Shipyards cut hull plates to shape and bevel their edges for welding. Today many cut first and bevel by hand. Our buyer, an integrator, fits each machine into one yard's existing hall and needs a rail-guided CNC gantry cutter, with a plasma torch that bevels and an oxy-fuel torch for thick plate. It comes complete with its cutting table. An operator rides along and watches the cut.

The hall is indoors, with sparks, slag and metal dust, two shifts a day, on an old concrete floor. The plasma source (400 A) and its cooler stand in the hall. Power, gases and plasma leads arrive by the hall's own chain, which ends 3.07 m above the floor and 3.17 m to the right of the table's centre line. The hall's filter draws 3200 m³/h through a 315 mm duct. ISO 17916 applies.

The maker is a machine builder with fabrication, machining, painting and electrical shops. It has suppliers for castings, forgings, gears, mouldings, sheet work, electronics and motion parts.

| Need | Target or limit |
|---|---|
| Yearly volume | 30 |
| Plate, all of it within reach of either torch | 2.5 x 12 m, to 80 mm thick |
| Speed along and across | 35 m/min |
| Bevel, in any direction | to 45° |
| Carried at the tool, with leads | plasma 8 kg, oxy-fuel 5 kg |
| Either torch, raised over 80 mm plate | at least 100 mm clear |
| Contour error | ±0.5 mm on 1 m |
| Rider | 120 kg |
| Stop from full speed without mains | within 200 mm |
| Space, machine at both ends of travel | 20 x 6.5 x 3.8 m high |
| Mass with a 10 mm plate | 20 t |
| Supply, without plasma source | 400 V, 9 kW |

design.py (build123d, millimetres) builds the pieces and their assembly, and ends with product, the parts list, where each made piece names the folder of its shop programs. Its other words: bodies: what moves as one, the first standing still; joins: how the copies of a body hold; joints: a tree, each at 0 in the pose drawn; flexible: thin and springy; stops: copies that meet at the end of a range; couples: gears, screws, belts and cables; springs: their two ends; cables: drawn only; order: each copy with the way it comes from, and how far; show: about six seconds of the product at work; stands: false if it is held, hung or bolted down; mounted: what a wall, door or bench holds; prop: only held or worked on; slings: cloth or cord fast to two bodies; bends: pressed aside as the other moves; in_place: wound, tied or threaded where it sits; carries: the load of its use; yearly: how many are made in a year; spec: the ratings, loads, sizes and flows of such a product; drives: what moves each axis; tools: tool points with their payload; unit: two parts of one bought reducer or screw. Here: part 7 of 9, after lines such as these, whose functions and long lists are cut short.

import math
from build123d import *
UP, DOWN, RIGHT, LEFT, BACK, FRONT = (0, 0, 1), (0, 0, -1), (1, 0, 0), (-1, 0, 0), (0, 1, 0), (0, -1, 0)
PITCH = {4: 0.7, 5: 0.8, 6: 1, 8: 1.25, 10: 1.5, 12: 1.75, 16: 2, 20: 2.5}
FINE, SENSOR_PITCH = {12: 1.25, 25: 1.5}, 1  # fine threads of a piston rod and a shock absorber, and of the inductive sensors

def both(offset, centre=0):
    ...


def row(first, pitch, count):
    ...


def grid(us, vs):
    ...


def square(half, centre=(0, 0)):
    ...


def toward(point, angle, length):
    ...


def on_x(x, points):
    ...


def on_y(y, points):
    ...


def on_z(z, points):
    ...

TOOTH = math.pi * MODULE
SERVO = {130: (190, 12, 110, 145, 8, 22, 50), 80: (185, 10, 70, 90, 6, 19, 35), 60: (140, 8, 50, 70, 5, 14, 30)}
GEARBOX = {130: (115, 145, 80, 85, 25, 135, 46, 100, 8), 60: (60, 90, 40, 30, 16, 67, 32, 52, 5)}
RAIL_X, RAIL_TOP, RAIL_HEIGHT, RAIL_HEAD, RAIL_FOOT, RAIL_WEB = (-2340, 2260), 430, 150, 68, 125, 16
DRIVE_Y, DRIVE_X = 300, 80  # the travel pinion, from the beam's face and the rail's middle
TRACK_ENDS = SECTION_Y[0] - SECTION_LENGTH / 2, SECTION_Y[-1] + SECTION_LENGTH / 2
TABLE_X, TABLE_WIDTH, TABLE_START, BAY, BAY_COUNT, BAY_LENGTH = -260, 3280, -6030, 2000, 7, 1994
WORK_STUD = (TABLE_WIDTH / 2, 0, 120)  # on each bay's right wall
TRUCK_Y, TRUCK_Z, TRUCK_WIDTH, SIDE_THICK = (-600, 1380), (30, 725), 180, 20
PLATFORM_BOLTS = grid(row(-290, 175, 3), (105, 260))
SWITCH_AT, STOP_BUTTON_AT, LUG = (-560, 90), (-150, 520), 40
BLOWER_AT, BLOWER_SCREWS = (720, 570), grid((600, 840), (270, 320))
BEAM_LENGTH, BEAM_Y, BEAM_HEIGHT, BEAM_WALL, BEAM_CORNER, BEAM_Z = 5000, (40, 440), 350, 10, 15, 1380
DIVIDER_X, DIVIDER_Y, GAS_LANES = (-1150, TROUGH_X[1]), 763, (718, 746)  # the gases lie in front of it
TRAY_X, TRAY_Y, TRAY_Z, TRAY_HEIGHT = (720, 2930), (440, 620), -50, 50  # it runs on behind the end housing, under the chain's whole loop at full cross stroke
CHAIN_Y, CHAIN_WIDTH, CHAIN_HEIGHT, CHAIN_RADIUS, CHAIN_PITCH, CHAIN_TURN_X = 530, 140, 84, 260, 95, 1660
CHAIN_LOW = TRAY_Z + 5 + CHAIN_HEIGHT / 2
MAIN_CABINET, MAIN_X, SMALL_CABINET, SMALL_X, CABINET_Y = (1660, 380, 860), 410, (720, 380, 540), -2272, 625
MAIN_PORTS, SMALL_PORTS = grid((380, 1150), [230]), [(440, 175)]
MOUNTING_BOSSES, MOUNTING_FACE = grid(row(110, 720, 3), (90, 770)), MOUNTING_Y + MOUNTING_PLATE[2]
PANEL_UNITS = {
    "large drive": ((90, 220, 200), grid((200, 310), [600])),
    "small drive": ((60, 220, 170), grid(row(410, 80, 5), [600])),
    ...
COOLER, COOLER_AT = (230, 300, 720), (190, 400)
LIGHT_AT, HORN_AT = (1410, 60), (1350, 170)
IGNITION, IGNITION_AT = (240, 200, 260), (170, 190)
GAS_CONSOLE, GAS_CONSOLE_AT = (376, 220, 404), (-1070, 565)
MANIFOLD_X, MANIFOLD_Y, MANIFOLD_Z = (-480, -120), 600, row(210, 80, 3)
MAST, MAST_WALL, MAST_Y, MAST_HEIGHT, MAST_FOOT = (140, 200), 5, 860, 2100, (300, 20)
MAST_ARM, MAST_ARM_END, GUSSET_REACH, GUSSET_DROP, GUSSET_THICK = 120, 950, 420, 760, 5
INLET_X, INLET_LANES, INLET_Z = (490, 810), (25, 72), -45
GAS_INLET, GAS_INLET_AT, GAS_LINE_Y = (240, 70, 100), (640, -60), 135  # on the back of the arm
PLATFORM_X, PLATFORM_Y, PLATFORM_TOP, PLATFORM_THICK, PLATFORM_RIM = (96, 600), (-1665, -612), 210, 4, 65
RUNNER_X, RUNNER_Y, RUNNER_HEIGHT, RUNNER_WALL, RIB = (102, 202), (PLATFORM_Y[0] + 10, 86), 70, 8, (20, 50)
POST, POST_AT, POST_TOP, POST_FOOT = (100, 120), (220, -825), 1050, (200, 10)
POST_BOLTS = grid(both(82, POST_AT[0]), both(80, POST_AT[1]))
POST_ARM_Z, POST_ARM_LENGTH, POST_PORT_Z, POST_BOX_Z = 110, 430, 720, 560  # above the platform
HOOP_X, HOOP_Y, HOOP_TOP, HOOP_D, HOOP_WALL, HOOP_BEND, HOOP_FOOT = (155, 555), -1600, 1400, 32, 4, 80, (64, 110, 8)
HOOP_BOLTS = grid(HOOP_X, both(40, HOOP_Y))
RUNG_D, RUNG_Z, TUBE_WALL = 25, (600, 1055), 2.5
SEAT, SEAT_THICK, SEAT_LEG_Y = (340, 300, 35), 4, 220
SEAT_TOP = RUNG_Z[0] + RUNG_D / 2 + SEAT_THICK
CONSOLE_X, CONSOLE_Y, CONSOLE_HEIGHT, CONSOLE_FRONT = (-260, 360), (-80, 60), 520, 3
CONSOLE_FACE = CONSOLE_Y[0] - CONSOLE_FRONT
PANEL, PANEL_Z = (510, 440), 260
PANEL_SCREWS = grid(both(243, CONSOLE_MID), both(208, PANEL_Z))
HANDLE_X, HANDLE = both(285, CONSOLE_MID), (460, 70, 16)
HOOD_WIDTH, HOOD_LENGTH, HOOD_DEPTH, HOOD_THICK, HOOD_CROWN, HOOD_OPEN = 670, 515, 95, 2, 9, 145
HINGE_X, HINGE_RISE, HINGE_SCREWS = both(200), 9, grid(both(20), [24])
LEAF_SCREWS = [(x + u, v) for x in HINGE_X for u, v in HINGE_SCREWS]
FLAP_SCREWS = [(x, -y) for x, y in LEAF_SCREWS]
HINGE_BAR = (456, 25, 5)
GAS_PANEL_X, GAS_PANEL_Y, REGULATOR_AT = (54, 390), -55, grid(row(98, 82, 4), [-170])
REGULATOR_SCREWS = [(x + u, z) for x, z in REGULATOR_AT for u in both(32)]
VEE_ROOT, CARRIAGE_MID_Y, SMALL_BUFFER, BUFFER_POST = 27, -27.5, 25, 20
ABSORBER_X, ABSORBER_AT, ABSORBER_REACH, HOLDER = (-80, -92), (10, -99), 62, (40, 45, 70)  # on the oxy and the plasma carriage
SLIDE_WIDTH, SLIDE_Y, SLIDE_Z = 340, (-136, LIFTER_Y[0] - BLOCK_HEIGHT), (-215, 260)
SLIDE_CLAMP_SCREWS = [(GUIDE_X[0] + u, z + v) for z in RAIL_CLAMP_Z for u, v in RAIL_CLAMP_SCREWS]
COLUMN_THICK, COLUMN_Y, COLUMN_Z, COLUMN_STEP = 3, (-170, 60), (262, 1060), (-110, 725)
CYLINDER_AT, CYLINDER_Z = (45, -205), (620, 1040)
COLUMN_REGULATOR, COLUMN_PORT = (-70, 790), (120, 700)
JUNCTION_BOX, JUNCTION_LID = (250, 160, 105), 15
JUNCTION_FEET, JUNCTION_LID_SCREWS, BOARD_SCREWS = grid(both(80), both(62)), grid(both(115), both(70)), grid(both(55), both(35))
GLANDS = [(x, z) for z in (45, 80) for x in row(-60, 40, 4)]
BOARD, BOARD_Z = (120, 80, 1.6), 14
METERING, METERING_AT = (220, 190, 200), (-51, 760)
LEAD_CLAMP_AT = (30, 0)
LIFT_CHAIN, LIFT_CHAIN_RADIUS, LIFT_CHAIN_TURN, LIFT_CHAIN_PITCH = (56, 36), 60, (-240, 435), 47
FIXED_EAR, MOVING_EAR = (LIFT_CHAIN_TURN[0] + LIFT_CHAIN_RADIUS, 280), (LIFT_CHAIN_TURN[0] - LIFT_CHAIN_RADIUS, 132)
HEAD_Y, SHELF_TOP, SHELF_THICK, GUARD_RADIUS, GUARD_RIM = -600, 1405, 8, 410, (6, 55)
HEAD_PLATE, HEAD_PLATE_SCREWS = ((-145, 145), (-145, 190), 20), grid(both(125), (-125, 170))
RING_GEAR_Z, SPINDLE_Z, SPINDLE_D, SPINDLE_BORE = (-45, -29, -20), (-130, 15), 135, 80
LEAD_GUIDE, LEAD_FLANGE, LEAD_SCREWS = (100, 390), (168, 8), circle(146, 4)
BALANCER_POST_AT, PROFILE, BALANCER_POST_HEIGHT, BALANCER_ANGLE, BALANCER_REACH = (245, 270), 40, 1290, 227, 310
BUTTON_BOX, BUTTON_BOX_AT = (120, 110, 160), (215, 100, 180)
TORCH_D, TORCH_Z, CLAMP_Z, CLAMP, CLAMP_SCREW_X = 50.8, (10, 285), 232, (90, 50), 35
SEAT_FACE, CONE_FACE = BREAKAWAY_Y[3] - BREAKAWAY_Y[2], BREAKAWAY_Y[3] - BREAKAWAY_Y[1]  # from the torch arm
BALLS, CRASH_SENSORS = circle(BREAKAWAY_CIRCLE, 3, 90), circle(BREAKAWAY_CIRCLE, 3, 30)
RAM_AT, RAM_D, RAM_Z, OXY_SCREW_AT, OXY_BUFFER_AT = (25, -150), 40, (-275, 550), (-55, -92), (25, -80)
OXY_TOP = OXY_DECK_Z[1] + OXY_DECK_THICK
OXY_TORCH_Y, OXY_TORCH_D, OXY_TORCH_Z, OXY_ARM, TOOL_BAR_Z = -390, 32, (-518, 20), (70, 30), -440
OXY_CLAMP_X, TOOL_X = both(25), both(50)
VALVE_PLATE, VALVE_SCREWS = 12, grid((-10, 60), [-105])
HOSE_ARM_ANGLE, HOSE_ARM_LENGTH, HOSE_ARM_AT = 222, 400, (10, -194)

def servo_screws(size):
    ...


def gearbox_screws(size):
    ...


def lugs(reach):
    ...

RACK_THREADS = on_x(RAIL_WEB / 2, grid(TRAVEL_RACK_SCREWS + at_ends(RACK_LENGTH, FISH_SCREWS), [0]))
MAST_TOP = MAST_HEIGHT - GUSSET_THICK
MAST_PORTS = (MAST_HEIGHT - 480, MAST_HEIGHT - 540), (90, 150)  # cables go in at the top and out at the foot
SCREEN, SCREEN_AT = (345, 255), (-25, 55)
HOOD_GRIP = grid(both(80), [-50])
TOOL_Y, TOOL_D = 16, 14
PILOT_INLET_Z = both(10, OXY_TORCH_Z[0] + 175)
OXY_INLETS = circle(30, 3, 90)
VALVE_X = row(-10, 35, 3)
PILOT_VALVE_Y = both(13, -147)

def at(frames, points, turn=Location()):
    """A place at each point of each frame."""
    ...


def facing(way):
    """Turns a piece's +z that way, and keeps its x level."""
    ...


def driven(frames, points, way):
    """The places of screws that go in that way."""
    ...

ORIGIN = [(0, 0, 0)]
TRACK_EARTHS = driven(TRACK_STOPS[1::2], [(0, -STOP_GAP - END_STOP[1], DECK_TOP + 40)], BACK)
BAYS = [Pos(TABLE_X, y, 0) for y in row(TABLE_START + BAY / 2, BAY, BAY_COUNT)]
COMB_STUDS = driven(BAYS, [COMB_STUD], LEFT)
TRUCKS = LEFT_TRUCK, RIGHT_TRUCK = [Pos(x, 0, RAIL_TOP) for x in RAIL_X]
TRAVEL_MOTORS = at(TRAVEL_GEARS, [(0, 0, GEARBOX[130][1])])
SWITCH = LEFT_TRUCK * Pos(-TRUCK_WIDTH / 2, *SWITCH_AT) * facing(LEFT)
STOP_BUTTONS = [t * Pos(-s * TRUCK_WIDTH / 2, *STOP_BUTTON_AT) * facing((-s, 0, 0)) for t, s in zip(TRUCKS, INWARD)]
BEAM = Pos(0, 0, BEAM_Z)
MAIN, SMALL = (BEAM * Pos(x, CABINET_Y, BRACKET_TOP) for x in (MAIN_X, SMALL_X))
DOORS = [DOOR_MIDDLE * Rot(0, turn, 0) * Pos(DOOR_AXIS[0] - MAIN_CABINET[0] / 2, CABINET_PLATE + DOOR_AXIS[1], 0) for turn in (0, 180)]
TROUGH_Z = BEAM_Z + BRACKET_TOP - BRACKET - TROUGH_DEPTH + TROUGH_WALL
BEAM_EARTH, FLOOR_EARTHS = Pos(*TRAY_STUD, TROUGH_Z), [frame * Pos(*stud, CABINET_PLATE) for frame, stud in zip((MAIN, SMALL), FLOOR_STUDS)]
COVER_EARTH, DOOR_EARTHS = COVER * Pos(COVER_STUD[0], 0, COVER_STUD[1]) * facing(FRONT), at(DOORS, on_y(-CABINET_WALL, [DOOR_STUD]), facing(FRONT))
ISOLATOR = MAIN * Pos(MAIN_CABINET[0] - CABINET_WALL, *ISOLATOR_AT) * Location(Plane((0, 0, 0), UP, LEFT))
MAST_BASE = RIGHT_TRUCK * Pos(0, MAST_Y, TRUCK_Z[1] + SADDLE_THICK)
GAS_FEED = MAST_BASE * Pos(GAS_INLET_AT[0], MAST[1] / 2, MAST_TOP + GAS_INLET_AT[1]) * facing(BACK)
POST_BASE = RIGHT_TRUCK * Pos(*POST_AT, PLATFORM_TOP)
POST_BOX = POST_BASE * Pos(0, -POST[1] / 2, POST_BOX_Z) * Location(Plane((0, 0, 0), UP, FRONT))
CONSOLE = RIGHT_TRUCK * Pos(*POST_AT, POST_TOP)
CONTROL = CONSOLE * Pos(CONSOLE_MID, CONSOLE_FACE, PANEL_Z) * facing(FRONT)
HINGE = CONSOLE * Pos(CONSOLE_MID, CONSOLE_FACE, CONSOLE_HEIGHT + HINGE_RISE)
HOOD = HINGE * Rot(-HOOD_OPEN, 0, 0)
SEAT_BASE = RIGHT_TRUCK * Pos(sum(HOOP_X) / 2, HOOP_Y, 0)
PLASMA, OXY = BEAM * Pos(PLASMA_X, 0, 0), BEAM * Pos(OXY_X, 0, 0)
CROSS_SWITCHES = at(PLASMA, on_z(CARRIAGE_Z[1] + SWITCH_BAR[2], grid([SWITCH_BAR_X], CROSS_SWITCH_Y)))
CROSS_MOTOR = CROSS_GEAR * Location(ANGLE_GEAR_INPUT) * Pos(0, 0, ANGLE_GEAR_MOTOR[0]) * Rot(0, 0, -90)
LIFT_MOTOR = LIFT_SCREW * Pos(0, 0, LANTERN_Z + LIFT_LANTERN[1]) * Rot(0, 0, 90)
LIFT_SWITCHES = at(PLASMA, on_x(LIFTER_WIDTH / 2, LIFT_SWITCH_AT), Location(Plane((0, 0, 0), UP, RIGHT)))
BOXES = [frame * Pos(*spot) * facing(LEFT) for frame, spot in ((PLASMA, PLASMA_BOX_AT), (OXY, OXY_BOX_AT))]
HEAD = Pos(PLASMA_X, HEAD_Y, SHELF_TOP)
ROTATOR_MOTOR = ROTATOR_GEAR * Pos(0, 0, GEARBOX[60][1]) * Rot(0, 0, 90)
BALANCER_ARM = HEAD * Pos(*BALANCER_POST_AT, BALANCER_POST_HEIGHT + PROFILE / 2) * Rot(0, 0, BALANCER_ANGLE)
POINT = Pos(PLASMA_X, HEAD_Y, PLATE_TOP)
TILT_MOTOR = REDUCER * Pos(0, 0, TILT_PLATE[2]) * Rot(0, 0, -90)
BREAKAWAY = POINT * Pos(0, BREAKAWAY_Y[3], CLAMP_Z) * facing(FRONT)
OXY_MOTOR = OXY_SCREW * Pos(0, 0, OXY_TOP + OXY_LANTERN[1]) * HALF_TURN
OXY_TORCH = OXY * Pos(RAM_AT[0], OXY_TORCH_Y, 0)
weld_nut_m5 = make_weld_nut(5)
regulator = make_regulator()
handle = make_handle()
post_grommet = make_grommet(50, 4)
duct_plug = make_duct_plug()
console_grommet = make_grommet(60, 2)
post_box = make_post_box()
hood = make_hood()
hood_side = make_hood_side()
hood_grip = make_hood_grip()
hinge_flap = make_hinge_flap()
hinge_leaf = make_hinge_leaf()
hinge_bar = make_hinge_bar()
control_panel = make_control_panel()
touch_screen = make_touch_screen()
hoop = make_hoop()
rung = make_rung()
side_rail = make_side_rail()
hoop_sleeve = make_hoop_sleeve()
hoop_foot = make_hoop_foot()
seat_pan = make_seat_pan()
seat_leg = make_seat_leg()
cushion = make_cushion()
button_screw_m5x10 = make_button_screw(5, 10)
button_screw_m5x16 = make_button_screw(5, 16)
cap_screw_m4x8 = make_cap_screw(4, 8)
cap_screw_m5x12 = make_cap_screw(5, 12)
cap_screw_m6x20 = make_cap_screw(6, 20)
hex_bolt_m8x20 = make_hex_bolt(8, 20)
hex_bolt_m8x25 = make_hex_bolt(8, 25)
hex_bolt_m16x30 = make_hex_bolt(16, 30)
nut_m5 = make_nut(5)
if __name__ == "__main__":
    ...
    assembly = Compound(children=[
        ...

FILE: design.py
        *[place * weld_nut_m5 for place in driven(CONSOLE, on_y(CONSOLE_Y[0], PANEL_SCREWS), FRONT)],  # Weld nut M5
        *[place * handle for place in at(CONSOLE, on_y(CONSOLE_FACE, grid(HANDLE_X, [PANEL_Z])))],  # Handle
        *[place * hex_bolt_m8x25 for place in driven(RIGHT_TRUCK, on_z(PLATFORM_TOP + POST_FOOT[1], POST_BOLTS), DOWN)],  # Hex bolt M8x25
        *[place * post_grommet for place in driven(POST_BASE, [(0, POST[1] / 2, POST_ARM_Z)], FRONT)],  # Post grommet
        *[place * duct_plug for place in driven(POST_BASE, [(0, POST[1] / 2 + POST_ARM_LENGTH, POST_ARM_Z)], FRONT)],  # Duct plug
        *[place * hex_bolt_m16x30 for place in driven(RIGHT_TRUCK, on_x(RUNNER_X[0], PLATFORM_BOLTS), LEFT)],  # Hex bolt M16x30
        *[place * post_grommet for place in driven(POST_BASE, [(POST[0] / 2, 15, POST_PORT_Z)], LEFT)],  # Post grommet
        CONSOLE * Pos(0, 0, 2) * console_grommet,  # Console grommet-1
        POST_BOX * post_box,  # Post box-1
        *[place * cap_screw_m4x8 for place in driven(POST_BOX, on_z(4, lugs(52)), DOWN)],  # Cap screw M4x8
        *[place * regulator for place in at(CONSOLE, on_y(GAS_PANEL_Y, REGULATOR_AT), facing(FRONT))],  # Regulator
        *[place * cap_screw_m5x12 for place in driven(CONSOLE, on_y(GAS_PANEL_Y - 4, REGULATOR_SCREWS), BACK)],  # Cap screw M5x12
        HOOD * hood,  # Hood-1
        *[place * hood_side for place in at(HOOD, [(x, 0, 0) for x in both((HOOD_WIDTH - HOOD_THICK) / 2)])],  # Hood side
        HOOD * Pos(0, HOOD_GRIP[0][1], -HINGE_RISE - HOOD_LENGTH) * hood_grip,  # Hood grip-1
        *[place * button_screw_m5x10 for place in driven(HOOD, on_z(HOOD_THICK - HINGE_RISE - HOOD_LENGTH, HOOD_GRIP), DOWN)],  # Button screw M5x10
        *[place * hinge_flap for place in at(HOOD, on_z(0, grid(HINGE_X, [0])))],  # Hinge flap
        *[place * hinge_leaf for place in at(HINGE, on_z(0, grid(HINGE_X, [0])))],  # Hinge leaf
        HOOD * Pos(0, FLAP_SCREWS[0][1], -HINGE_RISE - HOOD_THICK) * hinge_bar,  # Hinge bar-1
        *[place * button_screw_m5x16 for place in driven(HOOD, on_z(-HINGE_RISE - HOOD_THICK - HINGE_BAR[2], FLAP_SCREWS), UP)],  # Button screw M5x16
        *[place * nut_m5 for place in at(HOOD, on_z(4 - HINGE_RISE, FLAP_SCREWS))],  # Nut M5
        HINGE * Pos(0, LEAF_SCREWS[0][1], -HINGE_RISE - 2) * hinge_bar,  # Hinge bar-2
        *[place * button_screw_m5x16 for place in driven(HINGE, on_z(-HINGE_RISE - 2 - HINGE_BAR[2], LEAF_SCREWS), UP)],  # Button screw M5x16
        *[place * nut_m5 for place in at(HINGE, on_z(4 - HINGE_RISE, LEAF_SCREWS))],  # Nut M5
        CONTROL * control_panel,  # Control panel-1
        CONTROL * Pos(*SCREEN_AT, 4) * touch_screen,  # Touch screen-1
        *[place * button_screw_m5x16 for place in driven(CONSOLE, on_y(CONSOLE_FACE - 8, PANEL_SCREWS), BACK)],  # Button screw M5x16
        RIGHT_TRUCK * Pos(0, HOOP_Y, 0) * hoop,  # Hoop-1
        *[place * rung for place in at(RIGHT_TRUCK, [(sum(HOOP_X) / 2, HOOP_Y, z) for z in RUNG_Z])],  # Rung
        *[place * side_rail for place in at(RIGHT_TRUCK, on_z(0, grid(HOOP_X, [HOOP_Y])))],  # Side rail
        *[place * hoop_sleeve for place in at(RIGHT_TRUCK, on_z(PLATFORM_TOP + HOOP_FOOT[2], grid(HOOP_X, [HOOP_Y])))],  # Hoop sleeve
        *[place * hoop_foot for place in at(RIGHT_TRUCK, on_z(PLATFORM_TOP, grid(HOOP_X, [HOOP_Y])))],  # Hoop foot
        SEAT_BASE * Pos(0, 0, SEAT_TOP) * seat_pan,  # Seat pan-1
        SEAT_BASE * Pos(0, SEAT_LEG_Y, PLATFORM_TOP) * seat_leg,  # Seat leg-1
        *[place * hex_bolt_m8x20 for place in driven(RIGHT_TRUCK, on_z(PLATFORM_TOP + HOOP_FOOT[2], HOOP_BOLTS), DOWN)],  # Hex bolt M8x20
        SEAT_BASE * Pos(0, 0, SEAT_TOP) * cushion,  # Cushion-1
        # Screws of the lift's rail clamps
        *[place * cap_screw_m6x20 for place in driven(PLASMA, on_y(SLIDE_Y[0] + 7, SLIDE_CLAMP_SCREWS), BACK)],  # Cap screw M6x20
    ])


def copies(name, first, last=None, step=1):
    return [f"{name}-{k}" for k in range(first, (last or first) + 1, step)]


def joined(how, name, other, pairs):
    return [[f"{name}-{a}", f"{other}-{b}", how] for a, b in pairs]


def put(way, travel, *names):
    return {"put": list(names), "from": list(way), "travel": travel}


def female(points, way, d, length, pitch=None, outside=False):
    return [{"male": outside, "d": d, "pitch": pitch or PITCH[d], "from": list(p), "to": list(Vector(p) + Vector(way) * length)} for p in points]


def male(points, way, d, length, pitch=None):
    return female(points, way, d, length, pitch, outside=True)


def gearbox_threads(size):
    m, motor_m = GEARBOX[size][-1], SERVO[size][4]
    return female(on_z(0, gearbox_screws(size)), UP, m, 2 * m) + female(on_z(GEARBOX[size][1], servo_screws(size)), DOWN, motor_m, 2 * motor_m)


def spot(frame, *point):
    """A point of a sub-assembly, in the product's frame."""
    return list((frame * Pos(*point)).position)


def joint(name, kind, on, frame, axis, limits=None, moves=None, **more):
    return {"name": name, "type": kind, "on": on, "moves": moves or name, "at": spot(frame, 0, 0, 0), "axis": list(axis), **({"range": list(limits)} if limits else {}), **more}


def per_mm(teeth):
    """Degrees that a pinion turns for each millimetre along its rack."""
    return 360 / (teeth * TOOTH)


JUNCTION_THREADS = female(on_z(JUNCTION_BOX[2], JUNCTION_LID_SCREWS), DOWN, 5, 14) + female(on_z(BOARD_Z, BOARD_SCREWS), DOWN, 4, 9)
SIDES = ("left", "right")
WHEEL_NAMES = [f"{side} {end} wheel" for side in SIDES for end in ("front", "rear")]
PER_BAY = [(1 + k, 1 + 2 * (k // 2) + side) for k in range(2 * BAY_COUNT) for side in (0, 1)]  # each of two pieces in a bay meets both of another two


def cable(d, finish, *runs, sweep=5.5):
    """A cable along the corners of its runs, each run on one body. It rounds a corner over sweep diameters, or over the corner's fourth number."""
    corners = [(body, Vector(*p[:3]), p[3] if len(p) > 3 else sweep * d) for body, *points in runs for p in points]
    through = []
    for k, ((body, a, after), (other, b, before)) in enumerate(zip(corners, corners[1:])):
        after, before, span, way = after * (k > 0), before * (k < len(corners) - 2), (b - a).length, (b - a).normalized()
        share = span / (after + before) if after + before > span - 1 else None
        for on, s in [(other, after * share)] if share else [(body, after), (other, span - before)]:
            through.append([on, [round(v, 1) for v in a + way * s], [round(v, 3) for v in way]])
    return {"d": d, "finish": finish, "through": through}


def lead_in(frame, point, way, length):
    """The last two corners of a cable that goes into that point."""
    return [spot(frame, *(Vector(point) + Vector(way) * length)), spot(frame, *point)]


def plug(motor, size, length=90):
    return lead_in(motor, (size / 2 + 11, 0, 0.8 * SERVO[size][0] + 16), UP, length)


def gland(box, k, length=70):
    return lead_in(BOXES[box], (GLANDS[k][0], -JUNCTION_BOX[1] / 2, GLANDS[k][1]), FRONT, length)


def socket(k, length):
    """Through one of the black box's glands to the plug on the sensor board."""
    (x, z), (corner, _), (u, v) = GLANDS[k], gland(0, k, length), {4: (-28, 30), 7: (50, 18)}.get(k, (22 * k - 36, -32))
    return [corner, (*spot(BOXES[0], x, v - 0.7 * z, z), 0.36 * z), spot(BOXES[0], u, v, BOARD_Z + 10)]


def terminal(kind, way=0, upper=False, copy=0):
    (width, height, depth), places = PANEL_UNITS[kind]
    x, z = places[copy][0] + 22 * way - 11 * (max(2, int(width / 25)) - 1), places[copy][1] + (height / 2 - 14) * (1 if upper else -1)
    return lead_in(MAIN, (x, MOUNTING_FACE + depth, z), BACK, 290 - depth)


def wire(d, start, end):
    return cable(d, BLACK, ("gantry", *start[::-1], *end))


def stud(frame, length=40):
    return lead_in(frame, (0, 0, 20), UP, length)


def crash_sensor(k):
    return lead_in(BREAKAWAY, (*CRASH_SENSORS[k], SEAT_FACE - 45), DOWN, 20)


def pole(upper):
    """A terminal of the isolator."""
    return lead_in(ISOLATOR, (22 if upper else -22, 33, 39), BACK, 175)


def from_cabinet(start, port, aside, d):
    """From a terminal down through the cabinet's floor into the cable tray."""
    x, y, z = spot(MAIN, MAIN_PORTS[port][0] + aside, MAIN_PORTS[port][1], 0)
    return [*start[::-1], (x, y, z + 110), (x, y, TROUGH_Z + d / 2 + 1)]


def in_tray(y, d, *xs):
    return [(x, y, TROUGH_Z + d / 2 + 1) for x in xs]


def ignition(d, length, z):
    """From the cable tray up through the small cabinet's floor into the ignition console."""
    corner, end = lead_in(SMALL, (IGNITION_AT[0] + IGNITION[0] / 2, SMALL_PORTS[0][1], z), RIGHT, length)
    return [*in_tray(corner[1], d, corner[0]), corner, end]


def from_hall(side, deep, lane, d, beside=0):
    """From the supply inlet down through the mast, and round into the cable tray; a thin cable shares a port, beside a thick one."""
    top, foot, y = MAST_PORTS[0][deep] + beside, MAST_PORTS[1][1 - deep] + beside, 35 * side
    inlet = side * INLET_LANES[deep], MAST_TOP - MAST_ARM + INLET_Z + beside
    corners = [(INLET_X[0], *inlet), (380 + 10 * deep, *inlet, 80), (250 + 50 * deep, y, top, 130), (-40 + 15 * deep, y, top, 4 * d), (30 * side, -30, foot + 300), (30 * side, -30, foot), (30 * side, 240, foot), (-190 - 20 * deep, 260, foot - 65), (-190 - 20 * deep, 130, 5), (-190 - 20 * deep, lane - MAST_Y, 5)]
    return [(*spot(MAST_BASE, *p[:3]), *p[3:]) for p in corners] + in_tray(lane, d, 1850)


def from_gas_inlet(side, lane, d):
    """In the open air, along the arm's back and down the mast's, and round into the tray's gas lanes."""
    x, z = 25 * side, MAST_TOP + GAS_INLET_AT[1] - 33 * side
    corners = [(GAS_INLET_AT[0] - GAS_INLET[0] / 2 - 25, GAS_LINE_Y, z), (x, GAS_LINE_Y, z), (x, GAS_LINE_Y, 300 - x), (-130, GAS_LINE_Y, 240 - x), (-130, lane - MAST_Y, 50 - x), (-210, lane - MAST_Y, 5)]
    return [spot(MAST_BASE, *p) for p in corners] + in_tray(lane, d, 1850)


def in_chain(aside, out):
    """Through the drag chain, in the lane that lies so far aside of its middle and outside its radius."""
    y, radius, middle = CHAIN_Y + aside, CHAIN_RADIUS + out, BEAM_Z + CHAIN_LOW + CHAIN_RADIUS
    bend = [toward((CHAIN_TURN_X, middle), angle, radius / math.cos(math.pi / 8)) for angle in row(-67.5, 45, 4)]
    return [(TRAY_X[0] - 150, y, middle - radius), *[(x, y, z, radius * math.tan(math.pi / 8)) for x, z in bend]]


def chain_end(aside, out, x):
    return x, CHAIN_Y + aside, BEAM_Z + CHAIN_LOW + 2 * CHAIN_RADIUS + out


def up_to_chain(y, d, lane):
    """Out of the cable tray, and through the drag chain."""
    return [*in_tray(y, d, 640, 300), (300, 760, 1280), (300, CHAIN_Y + lane[0], 1380), *in_chain(*lane)]


def to_carriage(d, start, port_aside, lane, x, *rest, more=(), sweep=5.5):
    """From the main cabinet through tray and chain to the carriage."""
    return cable(d, BLACK, ("gantry", *from_cabinet(start, 0, port_aside, d), *up_to_chain(790, d, lane)), ("carriage", chain_end(*lane, x), *rest), *more, sweep=sweep)


def up_lift_chain(x):
    """Down beside the column, and up into the lift's chain."""
    y, low = FIXED_EAR[0], BEAM_Z + FIXED_EAR[1] - 110
    return [(x, -75, 1906), (x, -75, low), (x, y, low), (x, y, BEAM_Z + LIFT_CHAIN_TURN[1] + LIFT_CHAIN_RADIUS, LIFT_CHAIN_RADIUS)]


def down_lift_chain(x, reach):
    """Out of the lift's chain, and up again over the shelf."""
    y, low = MOVING_EAR[0], SHELF_TOP + 20
    return [(x, y, BEAM_Z + LIFT_CHAIN_TURN[1] + LIFT_CHAIN_RADIUS, LIFT_CHAIN_RADIUS), (x, y, low), (x, y - reach, low), (x, y - reach, 1740)]


def down_spindle(x, y):
    return [spot(HEAD, x, y, z) for z in (HEAD_PLATE[2] + LEAD_GUIDE[1] + 110, SPINDLE_Z[0] - 70)]


BLACK, BLUE, RED, GREY, EARTH = "black rubber", "#2f6fb5 plastic", "#8a3b2a plastic", "#8d8478 plastic", "#8fb832 plastic"
PILOT_TOP, PILOT_END = spot(CONSOLE, 10, 0, -330), (-300, 780, 1500)  # the ends of the sleeve that holds the air hose and the four pilot hoses
WORK_LUGS = [spot(bay, WORK_STUD[0] + 18, *WORK_STUD[1:]) for bay in BAYS]
STAR_X, STAR_Y, STAR_Z = WORK_LUGS[-1]
DRIVE_ROW = [(kind, k) for kind in ("large drive", "small drive") for k in range(len(PANEL_UNITS[kind][1]))]
RING = spot(BALANCER_ARM, BALANCER_REACH, 0, -PROFILE / 2 - 315)
GUIDE_RING = spot(PLASMA, *LEAD_CLAMP_AT, COLUMN_Z[1] + 55)
GAS_CONSOLE_BACK = GAS_CONSOLE_AT[1] + GAS_CONSOLE[1] / 2
GASES = list(zip(range(3), (BLUE, BLUE, RED), MANIFOLD_Z, VALVE_X, OXY_INLETS, ((31, -21), (31, 24), (50, 0))))
HOSE_ARM = OXY * Pos(*HOSE_ARM_AT, RAM_Z[1] + VALVE_PLATE) * Rot(0, 0, HOSE_ARM_ANGLE)
VALVES = OXY * Pos(0, 0, RAM_Z[1] + VALVE_PLATE)
ARC_LANE = (-38, 17)
CABLES = [
    # From the hall, through the mast: mains, plasma current with coolant, the consoles' 120 V and bus, the source's interface, and its interlock
    cable(22, BLACK, ("gantry", *from_hall(1, 0, 830, 22), *from_cabinet(pole(False), 1, 70, 22)[::-1])),
    cable(26, BLACK, ("gantry", *from_hall(-1, 0, 780, 26), *in_tray(780, 26, -1400), *ignition(26, 190, 110))),
    cable(14, BLACK, ("gantry", *from_hall(-1, 1, 808, 14), *in_tray(808, 14, -900), (-1090, 850, TROUGH_Z + 8), (-1090, 850, 1380), (-1090, GAS_CONSOLE_BACK, 1380))),
    cable(12, BLACK, ("gantry", *from_hall(1, 1, 865, 12), *from_cabinet(terminal("fieldbus station", 6), 1, -20, 12)[::-1])),
    cable(7, BLACK, ("gantry", *from_hall(1, 1, 888, 7, 11), *from_cabinet(terminal("safety relay", 5), 1, 90, 7)[::-1])),
    # Outside the mast: the three oxy-fuel gases in one sleeve, plasma gas and air in another, and the lead of the inlet's valves
    cable(26, BLACK, ("gantry", *from_gas_inlet(1, GAS_LANES[0], 26), *in_tray(GAS_LANES[0], 26, -560))),
    cable(22, BLACK, ("gantry", *from_gas_inlet(-1, GAS_LANES[1], 22), *in_tray(GAS_LANES[1], 22, -780), (-900, GAS_LANES[1], 1262), (-1000, 862, 1262), (-1000, 862, 1420), (-1000, GAS_CONSOLE_BACK, 1420))),
    cable(6, BLACK, ("gantry", *from_cabinet(terminal("safety relay", 6, True), 1, 80, 6), *in_tray(893, 6, 2040), *[spot(MAST_BASE, *p) for p in ((-110, 33, 200), (-60, 110, 350), (-60, 110, MAST_TOP - 170), (GAS_INLET_AT[0], 125, MAST_TOP - 170))], spot(GAS_FEED, 0, -GAS_INLET[2] / 2, 25))),
    # In the main cabinet
    wire(14, pole(True), terminal("main fuses")),
    wire(14, terminal("main fuses", 0, True), terminal("line filter", 0, True)),
    wire(14, terminal("line filter", 1), terminal("contactor")),
    wire(8, terminal("line filter"), terminal("power supply", 2)),
    wire(10, terminal("contactor", 1, True), terminal("contactor", 1, True, 1)),
    wire(14, terminal("contactor", 0, copy=1), terminal("terminal row", 19, True)),
    *[wire(8, terminal("terminal row", 2 * k, True), terminal("large drive", 2, copy=k)) for k in range(2)],
    *[wire(8, terminal("terminal row", 5 + 3 * k, True), terminal("small drive", 1, copy=k)) for k in range(5)],
    wire(6, terminal("power supply"), terminal("fieldbus station", 0, True)),
    wire(6, terminal("power supply", 1), terminal("safety relay", 0, True)),
    wire(6, terminal("safety relay", 4, True), terminal("fieldbus station", 11, True)),
    *[wire(6, terminal("safety relay", 1 + k, True), terminal("contactor", 1, copy=k)) for k in range(2)],
    wire(6, terminal("safety relay", 3, True), terminal(DRIVE_ROW[-1][0], 0, True, DRIVE_ROW[-1][1])),
    *[wire(9, terminal(a, 1, True, i), terminal(b, 0, True, j)) for (a, i), (b, j) in zip(DRIVE_ROW, DRIVE_ROW[1:])],  # stop command, torque off and fieldbus, from drive to drive
    wire(6, terminal("fieldbus station", 1, True), terminal("small drive", 1, True, 4)),
    wire(6, terminal("fieldbus station", 9, True), lead_in(MAIN, (*LIGHT_AT, MAIN_CABINET[2]), DOWN, 70)),
    wire(6, terminal("fieldbus station", 7, True), lead_in(MAIN, (*HORN_AT, MAIN_CABINET[2]), DOWN, 70)),
    wire(8, terminal("terminal row"), lead_in(MAIN, (0, COOLER_AT[0] + 70, COOLER_AT[1] - 190), RIGHT, 90)),

    # Earth: from the earth bar to both cabinets, their doors and cover, and the beam
    cable(6, EARTH, ("gantry", *terminal("terminal row", 18)[::-1], *stud(FLOOR_EARTHS[0], 90))),
    cable(6, EARTH, ("gantry", *stud(FLOOR_EARTHS[1], 70)[::-1], *stud(COVER_EARTH, 70))),
    *[cable(6, EARTH, ("gantry", *stud(FLOOR_EARTHS[0], 70)[::-1], spot(door, 70, -150, 0)), (f"{side} door", *stud(earth, 50))) for side, door, earth in zip(SIDES, DOORS, DOOR_EARTHS)],
    cable(6, EARTH, ("gantry", *from_cabinet(terminal("terminal row", 17), 1, -80, 6), *in_tray(878, 6, 1600), *stud(BEAM_EARTH))),
    cable(6, EARTH, ("gantry", *from_cabinet(terminal("terminal row", 1), 0, -90, 6), *in_tray(862, 6, 600, -1600), *in_tray(815, 6, -1745), spot(SMALL, 527, 190, 110), *stud(FLOOR_EARTHS[1], 90))),
    # The work lead, 120 mm2: a strap from each bay's comb to its stud, from stud to stud, and from the last to the source; that one also earths the table and both tracks
    *[cable(20, BLACK, ("ground", spot(comb, 0, 0, 20), spot(comb, 0, 0, 85), (x + 5, y, z + 9)), sweep=3) for comb, (x, y, z) in zip(COMB_STUDS, WORK_LUGS)],
    *[cable(20, BLACK, ("ground", (x, y + 9, z), (x, y + BAY - 9, z))) for x, y, z in WORK_LUGS[:-1]],
    cable(20, BLACK, ("ground", (STAR_X, STAR_Y + 9, STAR_Z), (STAR_X, STAR_Y + 600, 10), (STAR_X, TRACK_ENDS[1] + 150, 10))),
    *[cable(10, EARTH, ("ground", (STAR_X + 8, STAR_Y, STAR_Z - 9), (STAR_X + 30, STAR_Y + 200, 5), (STAR_X + 30, TRACK_ENDS[1] + 240, 5), spot(earth, 0, -315, 180), *stud(earth, 160))) for earth in TRACK_EARTHS],
    # To the trucks and the console
    cable(15, BLACK, ("gantry", *from_cabinet(terminal("large drive"), 0, -80, 15), *in_tray(885, 15, 600, -1950), (-2050, 800, 1290), (-2050, 600, 1290), (-2050, DRIVE_Y + 60, 1000)), ("left swing", *plug(TRAVEL_MOTORS[0], 130, 170))),
    cable(15, BLACK, ("gantry", *from_cabinet(terminal("large drive", copy=1), 0, 80, 15), *in_tray(835, 15, 1000, 2060), (2060, 600, 1050)), ("right swing", *plug(TRAVEL_MOTORS[1], 130, 200))),
    cable(10, BLACK, ("gantry", *from_cabinet(terminal("terminal row", 3), 0, -60, 10), *in_tray(870, 10, 600, -1850), (-1850, 800, 1270), (-1850, 640, 1270), *lead_in(LEFT_TRUCK, (TRUCK_WIDTH / 2 + 299, *BLOWER_AT), RIGHT, 100))),
    cable(8, BLACK, ("gantry", *from_cabinet(terminal("safety relay"), 1, 30, 8), *in_tray(845, 8, 1400, -1900), (-1980, 780, 1270), (-1980, 600, 1270), (-2070, 570, 1192), (-2530, 570, 1192), (-2470, 300, STOP_BUTTON_AT[1] + RAIL_TOP - 90), *lead_in(STOP_BUTTONS[0], (0, -36, 28), FRONT, 54))),
    cable(6, BLACK, ("gantry", *from_cabinet(terminal("safety relay", 4), 1, -60, 6), *in_tray(855, 6, 1400, -1900), (-2000, 780, 1260), (-2000, 620, 1260), (-2080, 590, 1190), (-2530, 590, 1190), (-2450, 300, 640), *lead_in(SWITCH, (0, 40, 20), BACK, 60))),
    cable(8, BLACK, ("gantry", *from_cabinet(terminal("safety relay", 1), 1, 50, 8), *in_tray(815, 8, 1720, 2030), (2060, 590, 1192), (2450, 590, 1192), (2390, 300, STOP_BUTTON_AT[1] + RAIL_TOP - 90), *lead_in(STOP_BUTTONS[1], (0, -36, 28), FRONT, 54))),
    cable(14, BLACK, ("gantry", *from_cabinet(terminal("fieldbus station", 10), 1, 0, 14), *in_tray(800, 14, 1700, 2040), (2060, 560, 1195), (2470, 560, 1195), *[spot(POST_BASE, -10, y, POST_ARM_Z) for y in (1100, -14)], spot(CONSOLE, -10, -14, PANEL_Z - PANEL[1] / 2 + 28))),
    cable(7, BLACK, ("gantry", *from_cabinet(terminal("safety relay", 2), 1, 15, 7), *in_tray(825, 7, 1720, 2040), (2060, 575, 1195), (2458, 575, 1195), *[spot(POST_BASE, -10, y, POST_ARM_Z + 12) for y in (1100, 5)], spot(CONSOLE, -12, 5, 30), spot(CONSOLE, -25, -14, PANEL_Z - PANEL[1] / 2 + 28))),  # the rider's stop
    cable(6, BLACK, ("gantry", *lead_in(POST_BOX, (0, 0, 0), DOWN, 40)[::-1], spot(CONSOLE, 8, -20, PANEL_Z - PANEL[1] / 2 + 28))),
    # Air feeds the console's four regulators, one after the other; by four pilot hoses they load the domes of the valve trains (heating oxygen has a low and a high setting)
    cable(6, RED, ("gantry", (-990, GAS_CONSOLE_BACK, 1600), (-990, 780, 1600), PILOT_END)),
    cable(6, RED, ("gantry", PILOT_TOP, *[spot(POST_BASE, s, 15, POST_PORT_Z - 13) for s in (10, 72)], *[spot(CONSOLE, x, y, z) for x, y, z in ((72, 15, -285), (60, GAS_PANEL_Y - 38, -285), (55, GAS_PANEL_Y - 25, REGULATOR_AT[0][1]), (REGULATOR_AT[0][0] - 23, GAS_PANEL_Y - 25, REGULATOR_AT[0][1]))]), sweep=3),
    *[cable(6, RED, ("gantry", spot(CONSOLE, a + 23, GAS_PANEL_Y - 25, z), spot(CONSOLE, b - 23, GAS_PANEL_Y - 25, z))) for (a, z), (b, _) in zip(REGULATOR_AT, REGULATOR_AT[1:])],
    *[cable(6, BLUE, ("gantry", spot(CONSOLE, x, GAS_PANEL_Y, z), spot(CONSOLE, x, 15 + u, z), *[spot(POST_BASE, s, 15 + u, POST_PORT_Z + v) for s in (85, 10)], PILOT_TOP), sweep=4) for (x, z), (u, v) in zip(REGULATOR_AT, square(6))],
    cable(18, GREY, ("gantry", PILOT_TOP, (*spot(POST_BASE, 10, 0, POST_ARM_Z), 56), spot(POST_BASE, 10, 1100, POST_ARM_Z), (2485, 530, 1208), (2060, 530, 1195), *in_tray(858, 50, 2020, -300), (-300, 858, 1420), PILOT_END)),
    *[cable(6, BLUE, ("gantry", PILOT_END, *lead_in(BEAM, (x, MANIFOLD_Y - 37 + 8 * (rise == 0), MANIFOLD_Z[k] + rise), BACK, 130))) for k, x, rise in ((0, -265, 28), (1, -265, 28), (1, -310, 0), (2, -265, 28))],
    # 120 V and bus from the gas console to the other two; the safety relay feeds the shut-off valves
    cable(10, BLACK, ("gantry", (-1130, GAS_CONSOLE_BACK, 1380), (-1130, 850, 1380), *in_tray(850, 10, -1130), *in_tray(820, 10, -1500), *ignition(10, 80, 50))),
    cable(8, BLACK, ("gantry", (-1050, GAS_CONSOLE_BACK, 1350), (-1050, 800, 1350), (50, 800, 1325), (330, CHAIN_Y - 31, 1400), *in_chain(-31, 24)), ("carriage", chain_end(-31, 24, -420), (-420, 180, 1960), *lead_in(PLASMA, (METERING_AT[0] - METERING[0] / 2, 180, 755), LEFT, 120))),
    *[cable(6, BLACK, ("gantry", *from_cabinet(terminal("safety relay", 6), 1, 7 * k - 50, 6), *in_tray(835, 6, 1400, -100), (-100, 835, 1420), (-100, 470 - 8 * k, 1500), *lead_in(BEAM, (-265, MANIFOLD_Y - 95, z), FRONT, 40))) for k, _, z, *_ in GASES],
    # Oxy-fuel gases: into the valve trains, through the chain to the solenoid valves, over the hose arm to the torch
    *[cable(16, finish, ("gantry", *in_tray(GAS_LANES[0], 26, -560), (-650, GAS_LANES[0], 1265), (-700 - 30 * k, 860, 1265), (-760 - 30 * k, 860, 1380), (-760 - 30 * k, 560, 1380), (-800 - 25 * k, 550, BEAM_Z + z - 30, 170), (-680, 550, BEAM_Z + z), (-580, 550, BEAM_Z + z))) for k, finish, z, *_ in GASES],
    *[cable(14, GREY, ("gantry", (-60, 550, BEAM_Z + z), (200, 550, BEAM_Z + z, 200), *in_chain(*lane)), ("carriage", chain_end(*lane, -450 - 16 * k), (-450 - 16 * k, 380, 2150, 150), (-450 - 16 * k, 0, 2150, 150)), ("ram", spot(VALVES, x, -60, 420), *lead_in(VALVES, (x, -147, 137), UP, 330)), sweep=6) for k, _, z, x, _, lane in GASES],
    *[cable(14, finish, ("ram", *lead_in(VALVES, (x, -198, 42), FRONT, 60)[::-1], spot(VALVES, x - 40, -290, 340 - 25 * k), *[spot(HOSE_ARM, HOSE_ARM_LENGTH - 60 - 25 * k, 0, z) for z in (230, -170)], *lead_in(OXY_TORCH, (*inlet, OXY_TORCH_Z[1]), UP, 150)), sweep=11) for k, finish, _, x, inlet, _ in GASES],
    # Servo cables through the chain: power, brake and encoder in one sheath
    to_carriage(13, terminal("small drive"), 0, (-47, -21), -400, (-400, 100, 1874), more=[("cross swing", *plug(CROSS_MOTOR, 80, 200))]),
    to_carriage(13, terminal("small drive", copy=1), 15, (-47, -6), -260, (-260, 330, 1890), (0, 330, 1890), (0, 200, 2080), (0, 10, 2080), (0, 10, 2270), *plug(LIFT_MOTOR, 80, 96)),
    to_carriage(12, terminal("small drive", copy=2), 30, (-47, 9), -322, *up_lift_chain(-322), more=[("lift", *down_lift_chain(-322, 119), *plug(ROTATOR_MOTOR, 60, 97))]),
    to_carriage(10, terminal("small drive", copy=3), 45, (-31, 9), -348, *up_lift_chain(-348), more=[("lift", *down_lift_chain(-348, 150), (-230, -540, 1935), *down_spindle(0, 30)), ("rotator", spot(POINT, 0, 255, 470), *plug(TILT_MOTOR, 60, 48))]),
    to_carriage(12, terminal("small drive", copy=4), 60, (-31, -21), -800, (-800, -92, 1874), *plug(OXY_MOTOR, 60, 95)),
    # Signals: to the two junction boxes, and on from them
    to_carriage(13, terminal("fieldbus station", 8), -75, (-31, -6), -360, (-360, 330, 1890), *socket(4, 300)),
    to_carriage(8, terminal("safety relay", 3), 72, (-44, 24), -200, (-200, 330, 1895), (205, 120, 1885), (205, -250, 1885), more=[("lift", (205, -380, 1445), *lead_in(HEAD * Pos(*BUTTON_BOX_AT), (80, 0, -BUTTON_BOX[2] / 2), DOWN, 60))]),  # the head's stop
    to_carriage(5, terminal("fieldbus station", 2), 92, (-55, 24), -345, (-345, 200, 1900), *lead_in(CROSS_SWITCHES[1], (0, 0, 25), UP, 80)),
    cable(5, BLACK, ("carriage", *lead_in(CROSS_SWITCHES[1], (0, 0, 25), UP, 40)[::-1], *lead_in(CROSS_SWITCHES[0], (0, 0, 25), UP, 40))),
    cable(10, BLACK, ("carriage", *gland(0, 5, 430)[::-1], (-500, 290, 1845), (-695, 290, 1845), *gland(1, 0, 95))),
    *[cable(5, BLACK, ("carriage", *socket(1 + k, 420)[::-1], (110 + 8 * k, 100, 1855), (110 + 8 * k, -10, 1700), *lead_in(switch, (0, -16, 8), FRONT, 30))) for k, switch in enumerate(LIFT_SWITCHES)],
    cable(6, BLACK, ("gantry", *from_hall(-1, 1, 797, 6, 11), *up_to_chain(797, 6, ARC_LANE)), ("carriage", chain_end(*ARC_LANE, -330), (-330, 330, 1925), *socket(7, 175))),  # arc voltage, from the source's terminals
    cable(8, BLACK, ("carriage", *socket(3, 400)[::-1], (190, 120, 1875), (190, -250, 1875)), ("lift", (190, -380, 1445), *lead_in(HEAD * Pos(*BUTTON_BOX_AT), (60, 0, -BUTTON_BOX[2] / 2), DOWN, 60))),  # the jog lever
    cable(5, BLACK, ("carriage", *socket(0, 300)[::-1], *up_lift_chain(-337)), ("lift", *down_lift_chain(-337, 180), (-240, -560, 1935), *down_spindle(-25, 22)), ("rotator", spot(POINT, 0, 100, 420)), ("torch", spot(POINT, 40, 135, 330), *crash_sensor(0))),
    cable(4, BLACK, ("torch", *crash_sensor(0)[::-1], *[spot(POINT, x, 125, CLAMP_Z + 55) for x in (37, -37)], *crash_sensor(1))),  # the three collision sensors lie in series
    cable(4, BLACK, ("torch", *crash_sensor(1)[::-1], spot(POINT, -40, 128, CLAMP_Z - 45), *crash_sensor(2))),
    cable(8, BLACK, ("carriage", *gland(1, 1, 50)[::-1], (-800, 60, 1875), (-800, -60, 2120)), ("ram", *lead_in(VALVES, (VALVE_X[0] - 15, -147, 90), LEFT, 100)), sweep=8),
    *[cable(7, GREY, ("carriage", *gland(1, 2 + k, 60)[::-1], (-830, 20, 1864), (-830, -150, 2000)), ("ram", spot(VALVES, -150 + 20 * k, -230, -40), spot(VALVES, -100 + 30 * k, -330, -220), spot(OXY_TORCH, 1.3 * x, -10, 150), spot(OXY_TORCH, 2 * x, 0, -200), *lead_in(OXY_TORCH, (x, TOOL_Y, top), UP, 25)), sweep=14) for k, (x, top) in enumerate(zip(TOOL_X, (OXY_TORCH_Z[0] + 202, OXY_TORCH_Z[0] + 200)))],
    *[cable(7, finish, ("ram", *lead_in(VALVES, (109, y, 35), RIGHT, 35 + 10 * k)[::-1], spot(VALVES, 100 + 10 * k, -330, -60), spot(OXY_TORCH, 58 + 9 * k, -30, 150), spot(OXY_TORCH, 70 + 9 * k, -60, -200), *lead_in(OXY_TORCH, (TOOL_X[1], TOOL_Y - 35, z), FRONT, 45)), sweep=10) for k, (finish, y, z) in enumerate(zip((RED, BLUE), PILOT_VALVE_Y, PILOT_INLET_Z))],
    cable(4, BLACK, ("torch", *[spot(POINT, x, y, z) for x, y, z in ((21, 0, 60), (52, 0, 60), (52, -20, 210), (135, -20, 215), (135, -20, 310), (60, -20, 310), (60, 0, 268), (30, 0, 268))]), sweep=12),
    # Plasma gas to the metering console and on into the torch lead's sleeve; air to the balance cylinder
    cable(12, BLACK, ("carriage", *lead_in(PLASMA, (-20, 200, METERING_AT[1] + METERING[1] / 2), UP, 150)[::-1], (-130, 280, 2528))),
    cable(14, BLACK, ("gantry", (-930, 675, 1480), (-930, 760, 1480), (-600, 760, 1340), (0, 760, 1340), (100, CHAIN_Y + 31, 1400), *in_chain(31, 9)), ("carriage", chain_end(31, 9, -230), (-230, 200, 1906), spot(PLASMA, -120, 200, METERING_AT[1] - METERING[1] / 2))),
    cable(10, BLUE, ("gantry", (-960, 675, 1540), (-960, 780, 1540), (-600, 780, 1330), (0, 780, 1330), (120, CHAIN_Y + 31, 1390), *in_chain(31, -6)), ("carriage", chain_end(31, -6, -315), (-315, 0, 1890), (-315, -195, 2050), *lead_in(PLASMA, (COLUMN_REGULATOR[0], COLUMN_Y[0] - 25, COLUMN_REGULATOR[1] - 23), DOWN, 97))),
    cable(8, RED, ("carriage", *lead_in(PLASMA, (COLUMN_REGULATOR[0] + 23, COLUMN_Y[0] - 25, COLUMN_REGULATOR[1]), RIGHT, 30)[::-1], *lead_in(PLASMA, (CYLINDER_AT[0] - 29, CYLINDER_AT[1], CYLINDER_Z[0] + 15), LEFT, 35))),
    # The torch lead: current, coolant and gas in one sleeve, with a loop for the lift and for the twist of the rotator
    cable(
        40,
        BLACK,
        ("gantry", *ignition(40, 135, 200)[::-1], *in_tray(815, 40, -100), (40, 805, 1262), (130, 740, 1275), (260, 550, 1300), (480, CHAIN_Y, BEAM_Z + CHAIN_LOW), *in_chain(0, 0)),
        ("carriage", chain_end(0, 0, -380), (-380, 480, 2200), (-200, 420, 2620), (GUIDE_RING[0], 170, GUIDE_RING[2]), (GUIDE_RING[0], -200, GUIDE_RING[2])),
        ("lift", (RING[0], RING[1] + 150, RING[2]), (RING[0], RING[1] - 170, RING[2]), (-330, -780, 2130), (-450, -640, 1900), (-300, -470, 1930), *down_spindle(0, -8)),
        ("torch", *lead_in(POINT, (0, 0, TORCH_Z[1]), UP, 60)),
    ),
]

product = {
    "name": "Rail-guided plasma and oxy-fuel gantry cutter",
    "yearly": 30,
    "pieces": {
        "Pedestal foot": {"folder": "pedestal_foot", "material": "mild steel S235", "finish": "#5b544b paint"},
        "Pedestal": {"folder": "pedestal", "material": "mild steel S235", "finish": "#5b544b paint"},
        "Track girder": {"folder": "track_girder", "material": "mild steel S235", "finish": "#5b544b paint"},
        "Track deck": {"folder": "track_deck", "material": "mild steel S235", "finish": "#5b544b paint"},
        "Stop rib": {"folder": "stop_rib", "material": "mild steel S235", "finish": "#5b544b paint"},
        "End stop": {"folder": "end_stop", "material": "mild steel S235", "finish": "#5b544b paint"},
        "Limit cam": {"folder": "limit_cam", "material": "mild steel S235", "finish": "#5b544b paint"},
        "Sleeper": {"folder": "sleeper", "material": "mild steel S235", "finish": "#4b4744 paint"},
        "Table wall": {"folder": "table_wall", "material": "mild steel S235", "finish": "#4b4744 paint"},
        "Partition": {"folder": "partition", "material": "mild steel S235", "finish": "#4b4744 paint"},
        "Work stud": {"bought": "weld stud M12 with cable lug and nut, for the work lead", "finish": "copper", "material": "steel"},
        "Slag bin": {"folder": "slag_bin", "material": "mild steel S235", "finish": "#2a2422 paint"},
        "Bin eye": {"folder": "bin_eye", "material": "mild steel S235", "finish": "#2a2422 paint"},
        "Side comb": {"folder": "side_comb", "material": "mild steel S235", "finish": "#33262a paint"},  # bare steel, which carries the cutting current; the colour is its rust
        "Edge lug": {"folder": "edge_lug", "material": "mild steel S235", "finish": "#33262a paint"},  # likewise bare
        "Inner comb": {"folder": "inner_comb", "material": "mild steel S235", "finish": "#33262a paint"},  # likewise bare
        "Slat": {"folder": "slat", "material": "mild steel S235", "finish": "#4a3128 paint"},  # likewise bare
        "Edge bar": {"folder": "edge_bar", "material": "mild steel S235", "finish": "#7d6656 paint"},
        "Rail": {"bought": "crane rail 49 kg/m, machined and drilled, 4020 long", "finish": "steel", "material": "steel"},
        "Rail clip": {"bought": "bolted rail clip for M16", "finish": "blackened steel", "material": "steel"},
        "Travel rack": {"bought": "rack and pinion set, module 2, rack 28 x 44 in lengths of 320 teeth, pinion 30 teeth", "finish": "blackened steel", "material": "steel", "threads": female(RACK_THREADS, RIGHT, 10, 22)},
        "Fishplate": {"folder": "fishplate", "material": "structural steel S355", "finish": "blackened steel"},
        "Ship plate": {"bought": "shop-primed ship plate 2500 x 8450 x 10", "finish": "#eef0ee paint", "material": "steel", "prop": True},
        "Suction channel": {"bought": "slotted extraction channel 400 x 460 with rubber lips and a 315 spigot", "finish": "#2a2422 paint", "material": "steel"},
        "Channel lips": {"bought": "slotted extraction channel 400 x 460 with rubber lips and a 315 spigot", "finish": "black rubber", "material": "rubber CR"},
        "Outer side": {"folder": "outer_side", "material": "structural steel S355", "finish": "#24387f paint"},
        "Bulkhead": {"folder": "bulkhead", "material": "structural steel S355", "finish": "#24387f paint"},
        "End plate": {"folder": "end_plate", "material": "structural steel S355", "finish": "#24387f paint"},
        "Inner side": {"folder": "inner_side", "material": "structural steel S355", "finish": "#24387f paint"},
        "Roller plate": {"folder": "roller_plate", "material": "structural steel S355", "finish": "#24387f paint"},
        "Drive shelf": {"folder": "drive_shelf", "material": "structural steel S355", "finish": "#24387f paint"},
        "Saddle": {"folder": "saddle", "material": "structural steel S355", "finish": "#24387f paint"},
        "Wheel": {"folder": "wheel", "material": "alloy steel 42CrMo4", "finish": "steel"},
        "Wheel bearing outer": {"bought": "sealed ball bearing 6208-2RS", "finish": "steel", "material": "steel"},
        "Wheel bearing inner": {"bought": "sealed ball bearing 6208-2RS", "finish": "steel", "material": "steel"},
        "Bearing spacer": {"folder": "bearing_spacer", "material": "free-cutting steel 11SMnPb30", "finish": "steel"},
        "Axle spacer": {"folder": "axle_spacer", "material": "free-cutting steel 11SMnPb30", "finish": "zinc steel"},
        "Axle": {"folder": "axle", "material": "alloy steel 42CrMo4", "finish": "blackened steel"},
        "Side roller": {"bought": "guide roller 35 on a long eccentric M16 stud", "finish": "steel", "material": "steel", "threads": male([(0, 0, 38)], DOWN, 16, 19)},
        "Scraper": {"folder": "scraper", "material": "brass C260", "finish": "brass"},
        "Truck buffer": {"bought": "cellular polyurethane buffer 80 x 80 with M12 stud, 500 J at 25 kN", "finish": "black rubber", "material": "rubber", "grams": 400, "threads": male(ORIGIN, DOWN, 12, 12)},
        "Swing plate": {"folder": "swing_plate", "material": "structural steel S355", "finish": "blackened steel"},
        "Travel gearbox": {"bought": "planetary gearbox 115, 15:1, with extended output bearing", "finish": "aluminium", "material": "steel", "grams": 6200, "threads": gearbox_threads(130)},
        "Travel output": {"bought": "planetary gearbox 115, 15:1, with extended output bearing", "finish": "steel", "material": "steel", "grams": 1700},
        "Travel input": {"bought": "planetary gearbox 115, 15:1, with extended output bearing", "finish": "steel", "material": "steel", "grams": 400},
        "Travel pinion": {"bought": "rack and pinion set, module 2, rack 28 x 44 in lengths of 320 teeth, pinion 30 teeth", "finish": "steel", "material": "steel", "threads": female([(24, 0, 39)], LEFT, 6, 8)},
        "Large servo": {"bought": "AC servo motor 130 flange, 400 V 1.5 kW, 4.8 Nm, 3000 rpm, 6 Nm spring brake, absolute encoder", "finish": "#25272b paint", "material": "aluminium", "grams": 6400},
        "Large rotor": {"bought": "AC servo motor 130 flange, 400 V 1.5 kW, 4.8 Nm, 3000 rpm, 6 Nm spring brake, absolute encoder", "finish": "steel", "material": "steel", "grams": 1500},
        "Swing sleeve": {"folder": "swing_sleeve", "material": "steel C45", "finish": "blackened steel"},
        "Mesh spring": {"bought": "die spring ISO 10243 25 x 89, extra heavy", "finish": "#d8b21c paint", "material": "steel", "grams": 120},
        "Spring seat": {"folder": "spring_seat", "material": "mild steel S235", "finish": "zinc steel"},
        "Beam": {"folder": "beam", "material": "structural steel S355", "finish": "#b9b29a paint"},
        "Diaphragm": {"folder": "diaphragm", "material": "structural steel S355", "finish": "#b9b29a paint"},
        "Beam cap": {"folder": "beam_cap", "material": "structural steel S355", "finish": "#b9b29a paint"},
        "Upper band": {"folder": "upper_band", "material": "structural steel S355", "finish": "#b9b29a paint"},
        "Lower band": {"folder": "lower_band", "material": "structural steel S355", "finish": "#b9b29a paint"},
        "Beam foot": {"folder": "beam_foot", "material": "structural steel S355", "finish": "#b9b29a paint"},
        "Beam bracket": {"folder": "beam_bracket", "material": "mild steel S235", "finish": "#b9b29a paint"},
        "Cable tray": {"folder": "cable_tray", "material": "mild steel S235", "finish": "#b9b29a paint"},
        "Earth stud": {"bought": "earth stud M8 with ring terminal and nut", "finish": "copper", "material": "steel"},
        "Chain tray": {"folder": "chain_tray", "material": "mild steel S235", "finish": "#b9b29a paint"},
        "Upper bed": {"bought": "steel-filled epoxy casting resin for guideway seats, 3.3 litres", "finish": "#b9b29a paint", "material": "resin", "grams": 7200},
        "Lower bed": {"bought": "steel-filled epoxy casting resin for guideway seats, 2 litres", "finish": "#b9b29a paint", "material": "resin", "grams": 4400},
        "Tray divider": {"folder": "tray_divider", "material": "mild steel S235", "finish": "#b9b29a paint"},
        "Cross stop": {"folder": "cross_stop", "material": "mild steel S235", "finish": "#b9b29a paint"},
        "Cross cam": {"folder": "cross_cam", "material": "mild steel S235", "finish": "#b9b29a paint"},
        "Guide strip": {"bought": "vee guideway 20 x 48, hardened and drilled, 5000 long", "finish": "blackened steel", "material": "steel"},
        "Cross rack": {"bought": "rack and pinion set, module 2, rack 24 x 24 in lengths of 320 teeth, pinion 20 teeth", "finish": "blackened steel", "material": "steel"},
        "Plasma carriage": {"folder": "plasma_carriage", "material": "aluminium 6061-T6", "finish": "#202126 paint"},
        "Vee roller": {"bought": "vee guide wheel 72 on an eccentric M16 stud", "finish": "steel", "material": "steel", "threads": male([(0, 0, 23)], DOWN, 16, 11)},
        "Oxy carriage": {"folder": "oxy_carriage", "material": "aluminium 6061-T6", "finish": "#202126 paint"},
        "Absorber holder": {"folder": "absorber_holder", "material": "mild steel S235", "finish": "blackened steel"},
        "Shock absorber": {"bought": "hydraulic shock absorber M25 x 1.5 with lock nut, stroke 25, 136 J", "finish": "blackened steel", "material": "steel", "grams": 310, "threads": male([(0, 0, -HOLDER[0] / 2)], UP, 25, HOLDER[0] + 9, FINE[25])},
        "Buffer post": {"bought": "hexagon spacer M8 x 20, male and female", "finish": "zinc steel", "material": "steel", "threads": male(ORIGIN, DOWN, 8, 8) + female([(0, 0, BUFFER_POST)], DOWN, 8, 14)},
        "Lower deck": {"folder": "lower_deck", "material": "aluminium 6061-T6", "finish": "aluminium"},
        "Small buffer": {"bought": "rubber buffer 20 x 25 with M8 stud", "finish": "black rubber", "material": "rubber NBR", "grams": 20, "threads": male(ORIGIN, DOWN, 8, 8)},
        "Oxy bearing outer": {"bought": "sealed ball bearing 6001-2RS", "finish": "steel", "material": "steel"},
        "Oxy bearing inner": {"bought": "sealed ball bearing 6001-2RS", "finish": "steel", "material": "steel"},
        "Yoke": {"folder": "yoke", "material": "aluminium 6061-T6", "finish": "aluminium"},
        "Oxy screw": {"bought": "ball screw 16 x 5 with flanged nut, ends machined", "finish": "steel", "material": "steel", "threads": male([(0, 0, OXY_TOP + 8)], DOWN, 12, 8, 1)},
        "Oxy nut": {"bought": "ball screw 16 x 5 with flanged nut, ends machined", "finish": "steel", "material": "steel"},
        "Upper deck": {"folder": "upper_deck", "material": "aluminium 6061-T6", "finish": "aluminium"},
        "Oxy locknut": {"bought": "slotted locknut M12 x 1", "finish": "blackened steel", "material": "steel", "threads": female(ORIGIN, UP, 12, 6, 1)},
        "Oxy coupling": {"bought": "bellows coupling 25, keyed hubs 8 and 14", "finish": "aluminium", "material": "aluminium"},
        "Spline nut": {"bought": "ball spline 40 with two flanged nuts", "finish": "steel", "material": "steel"},
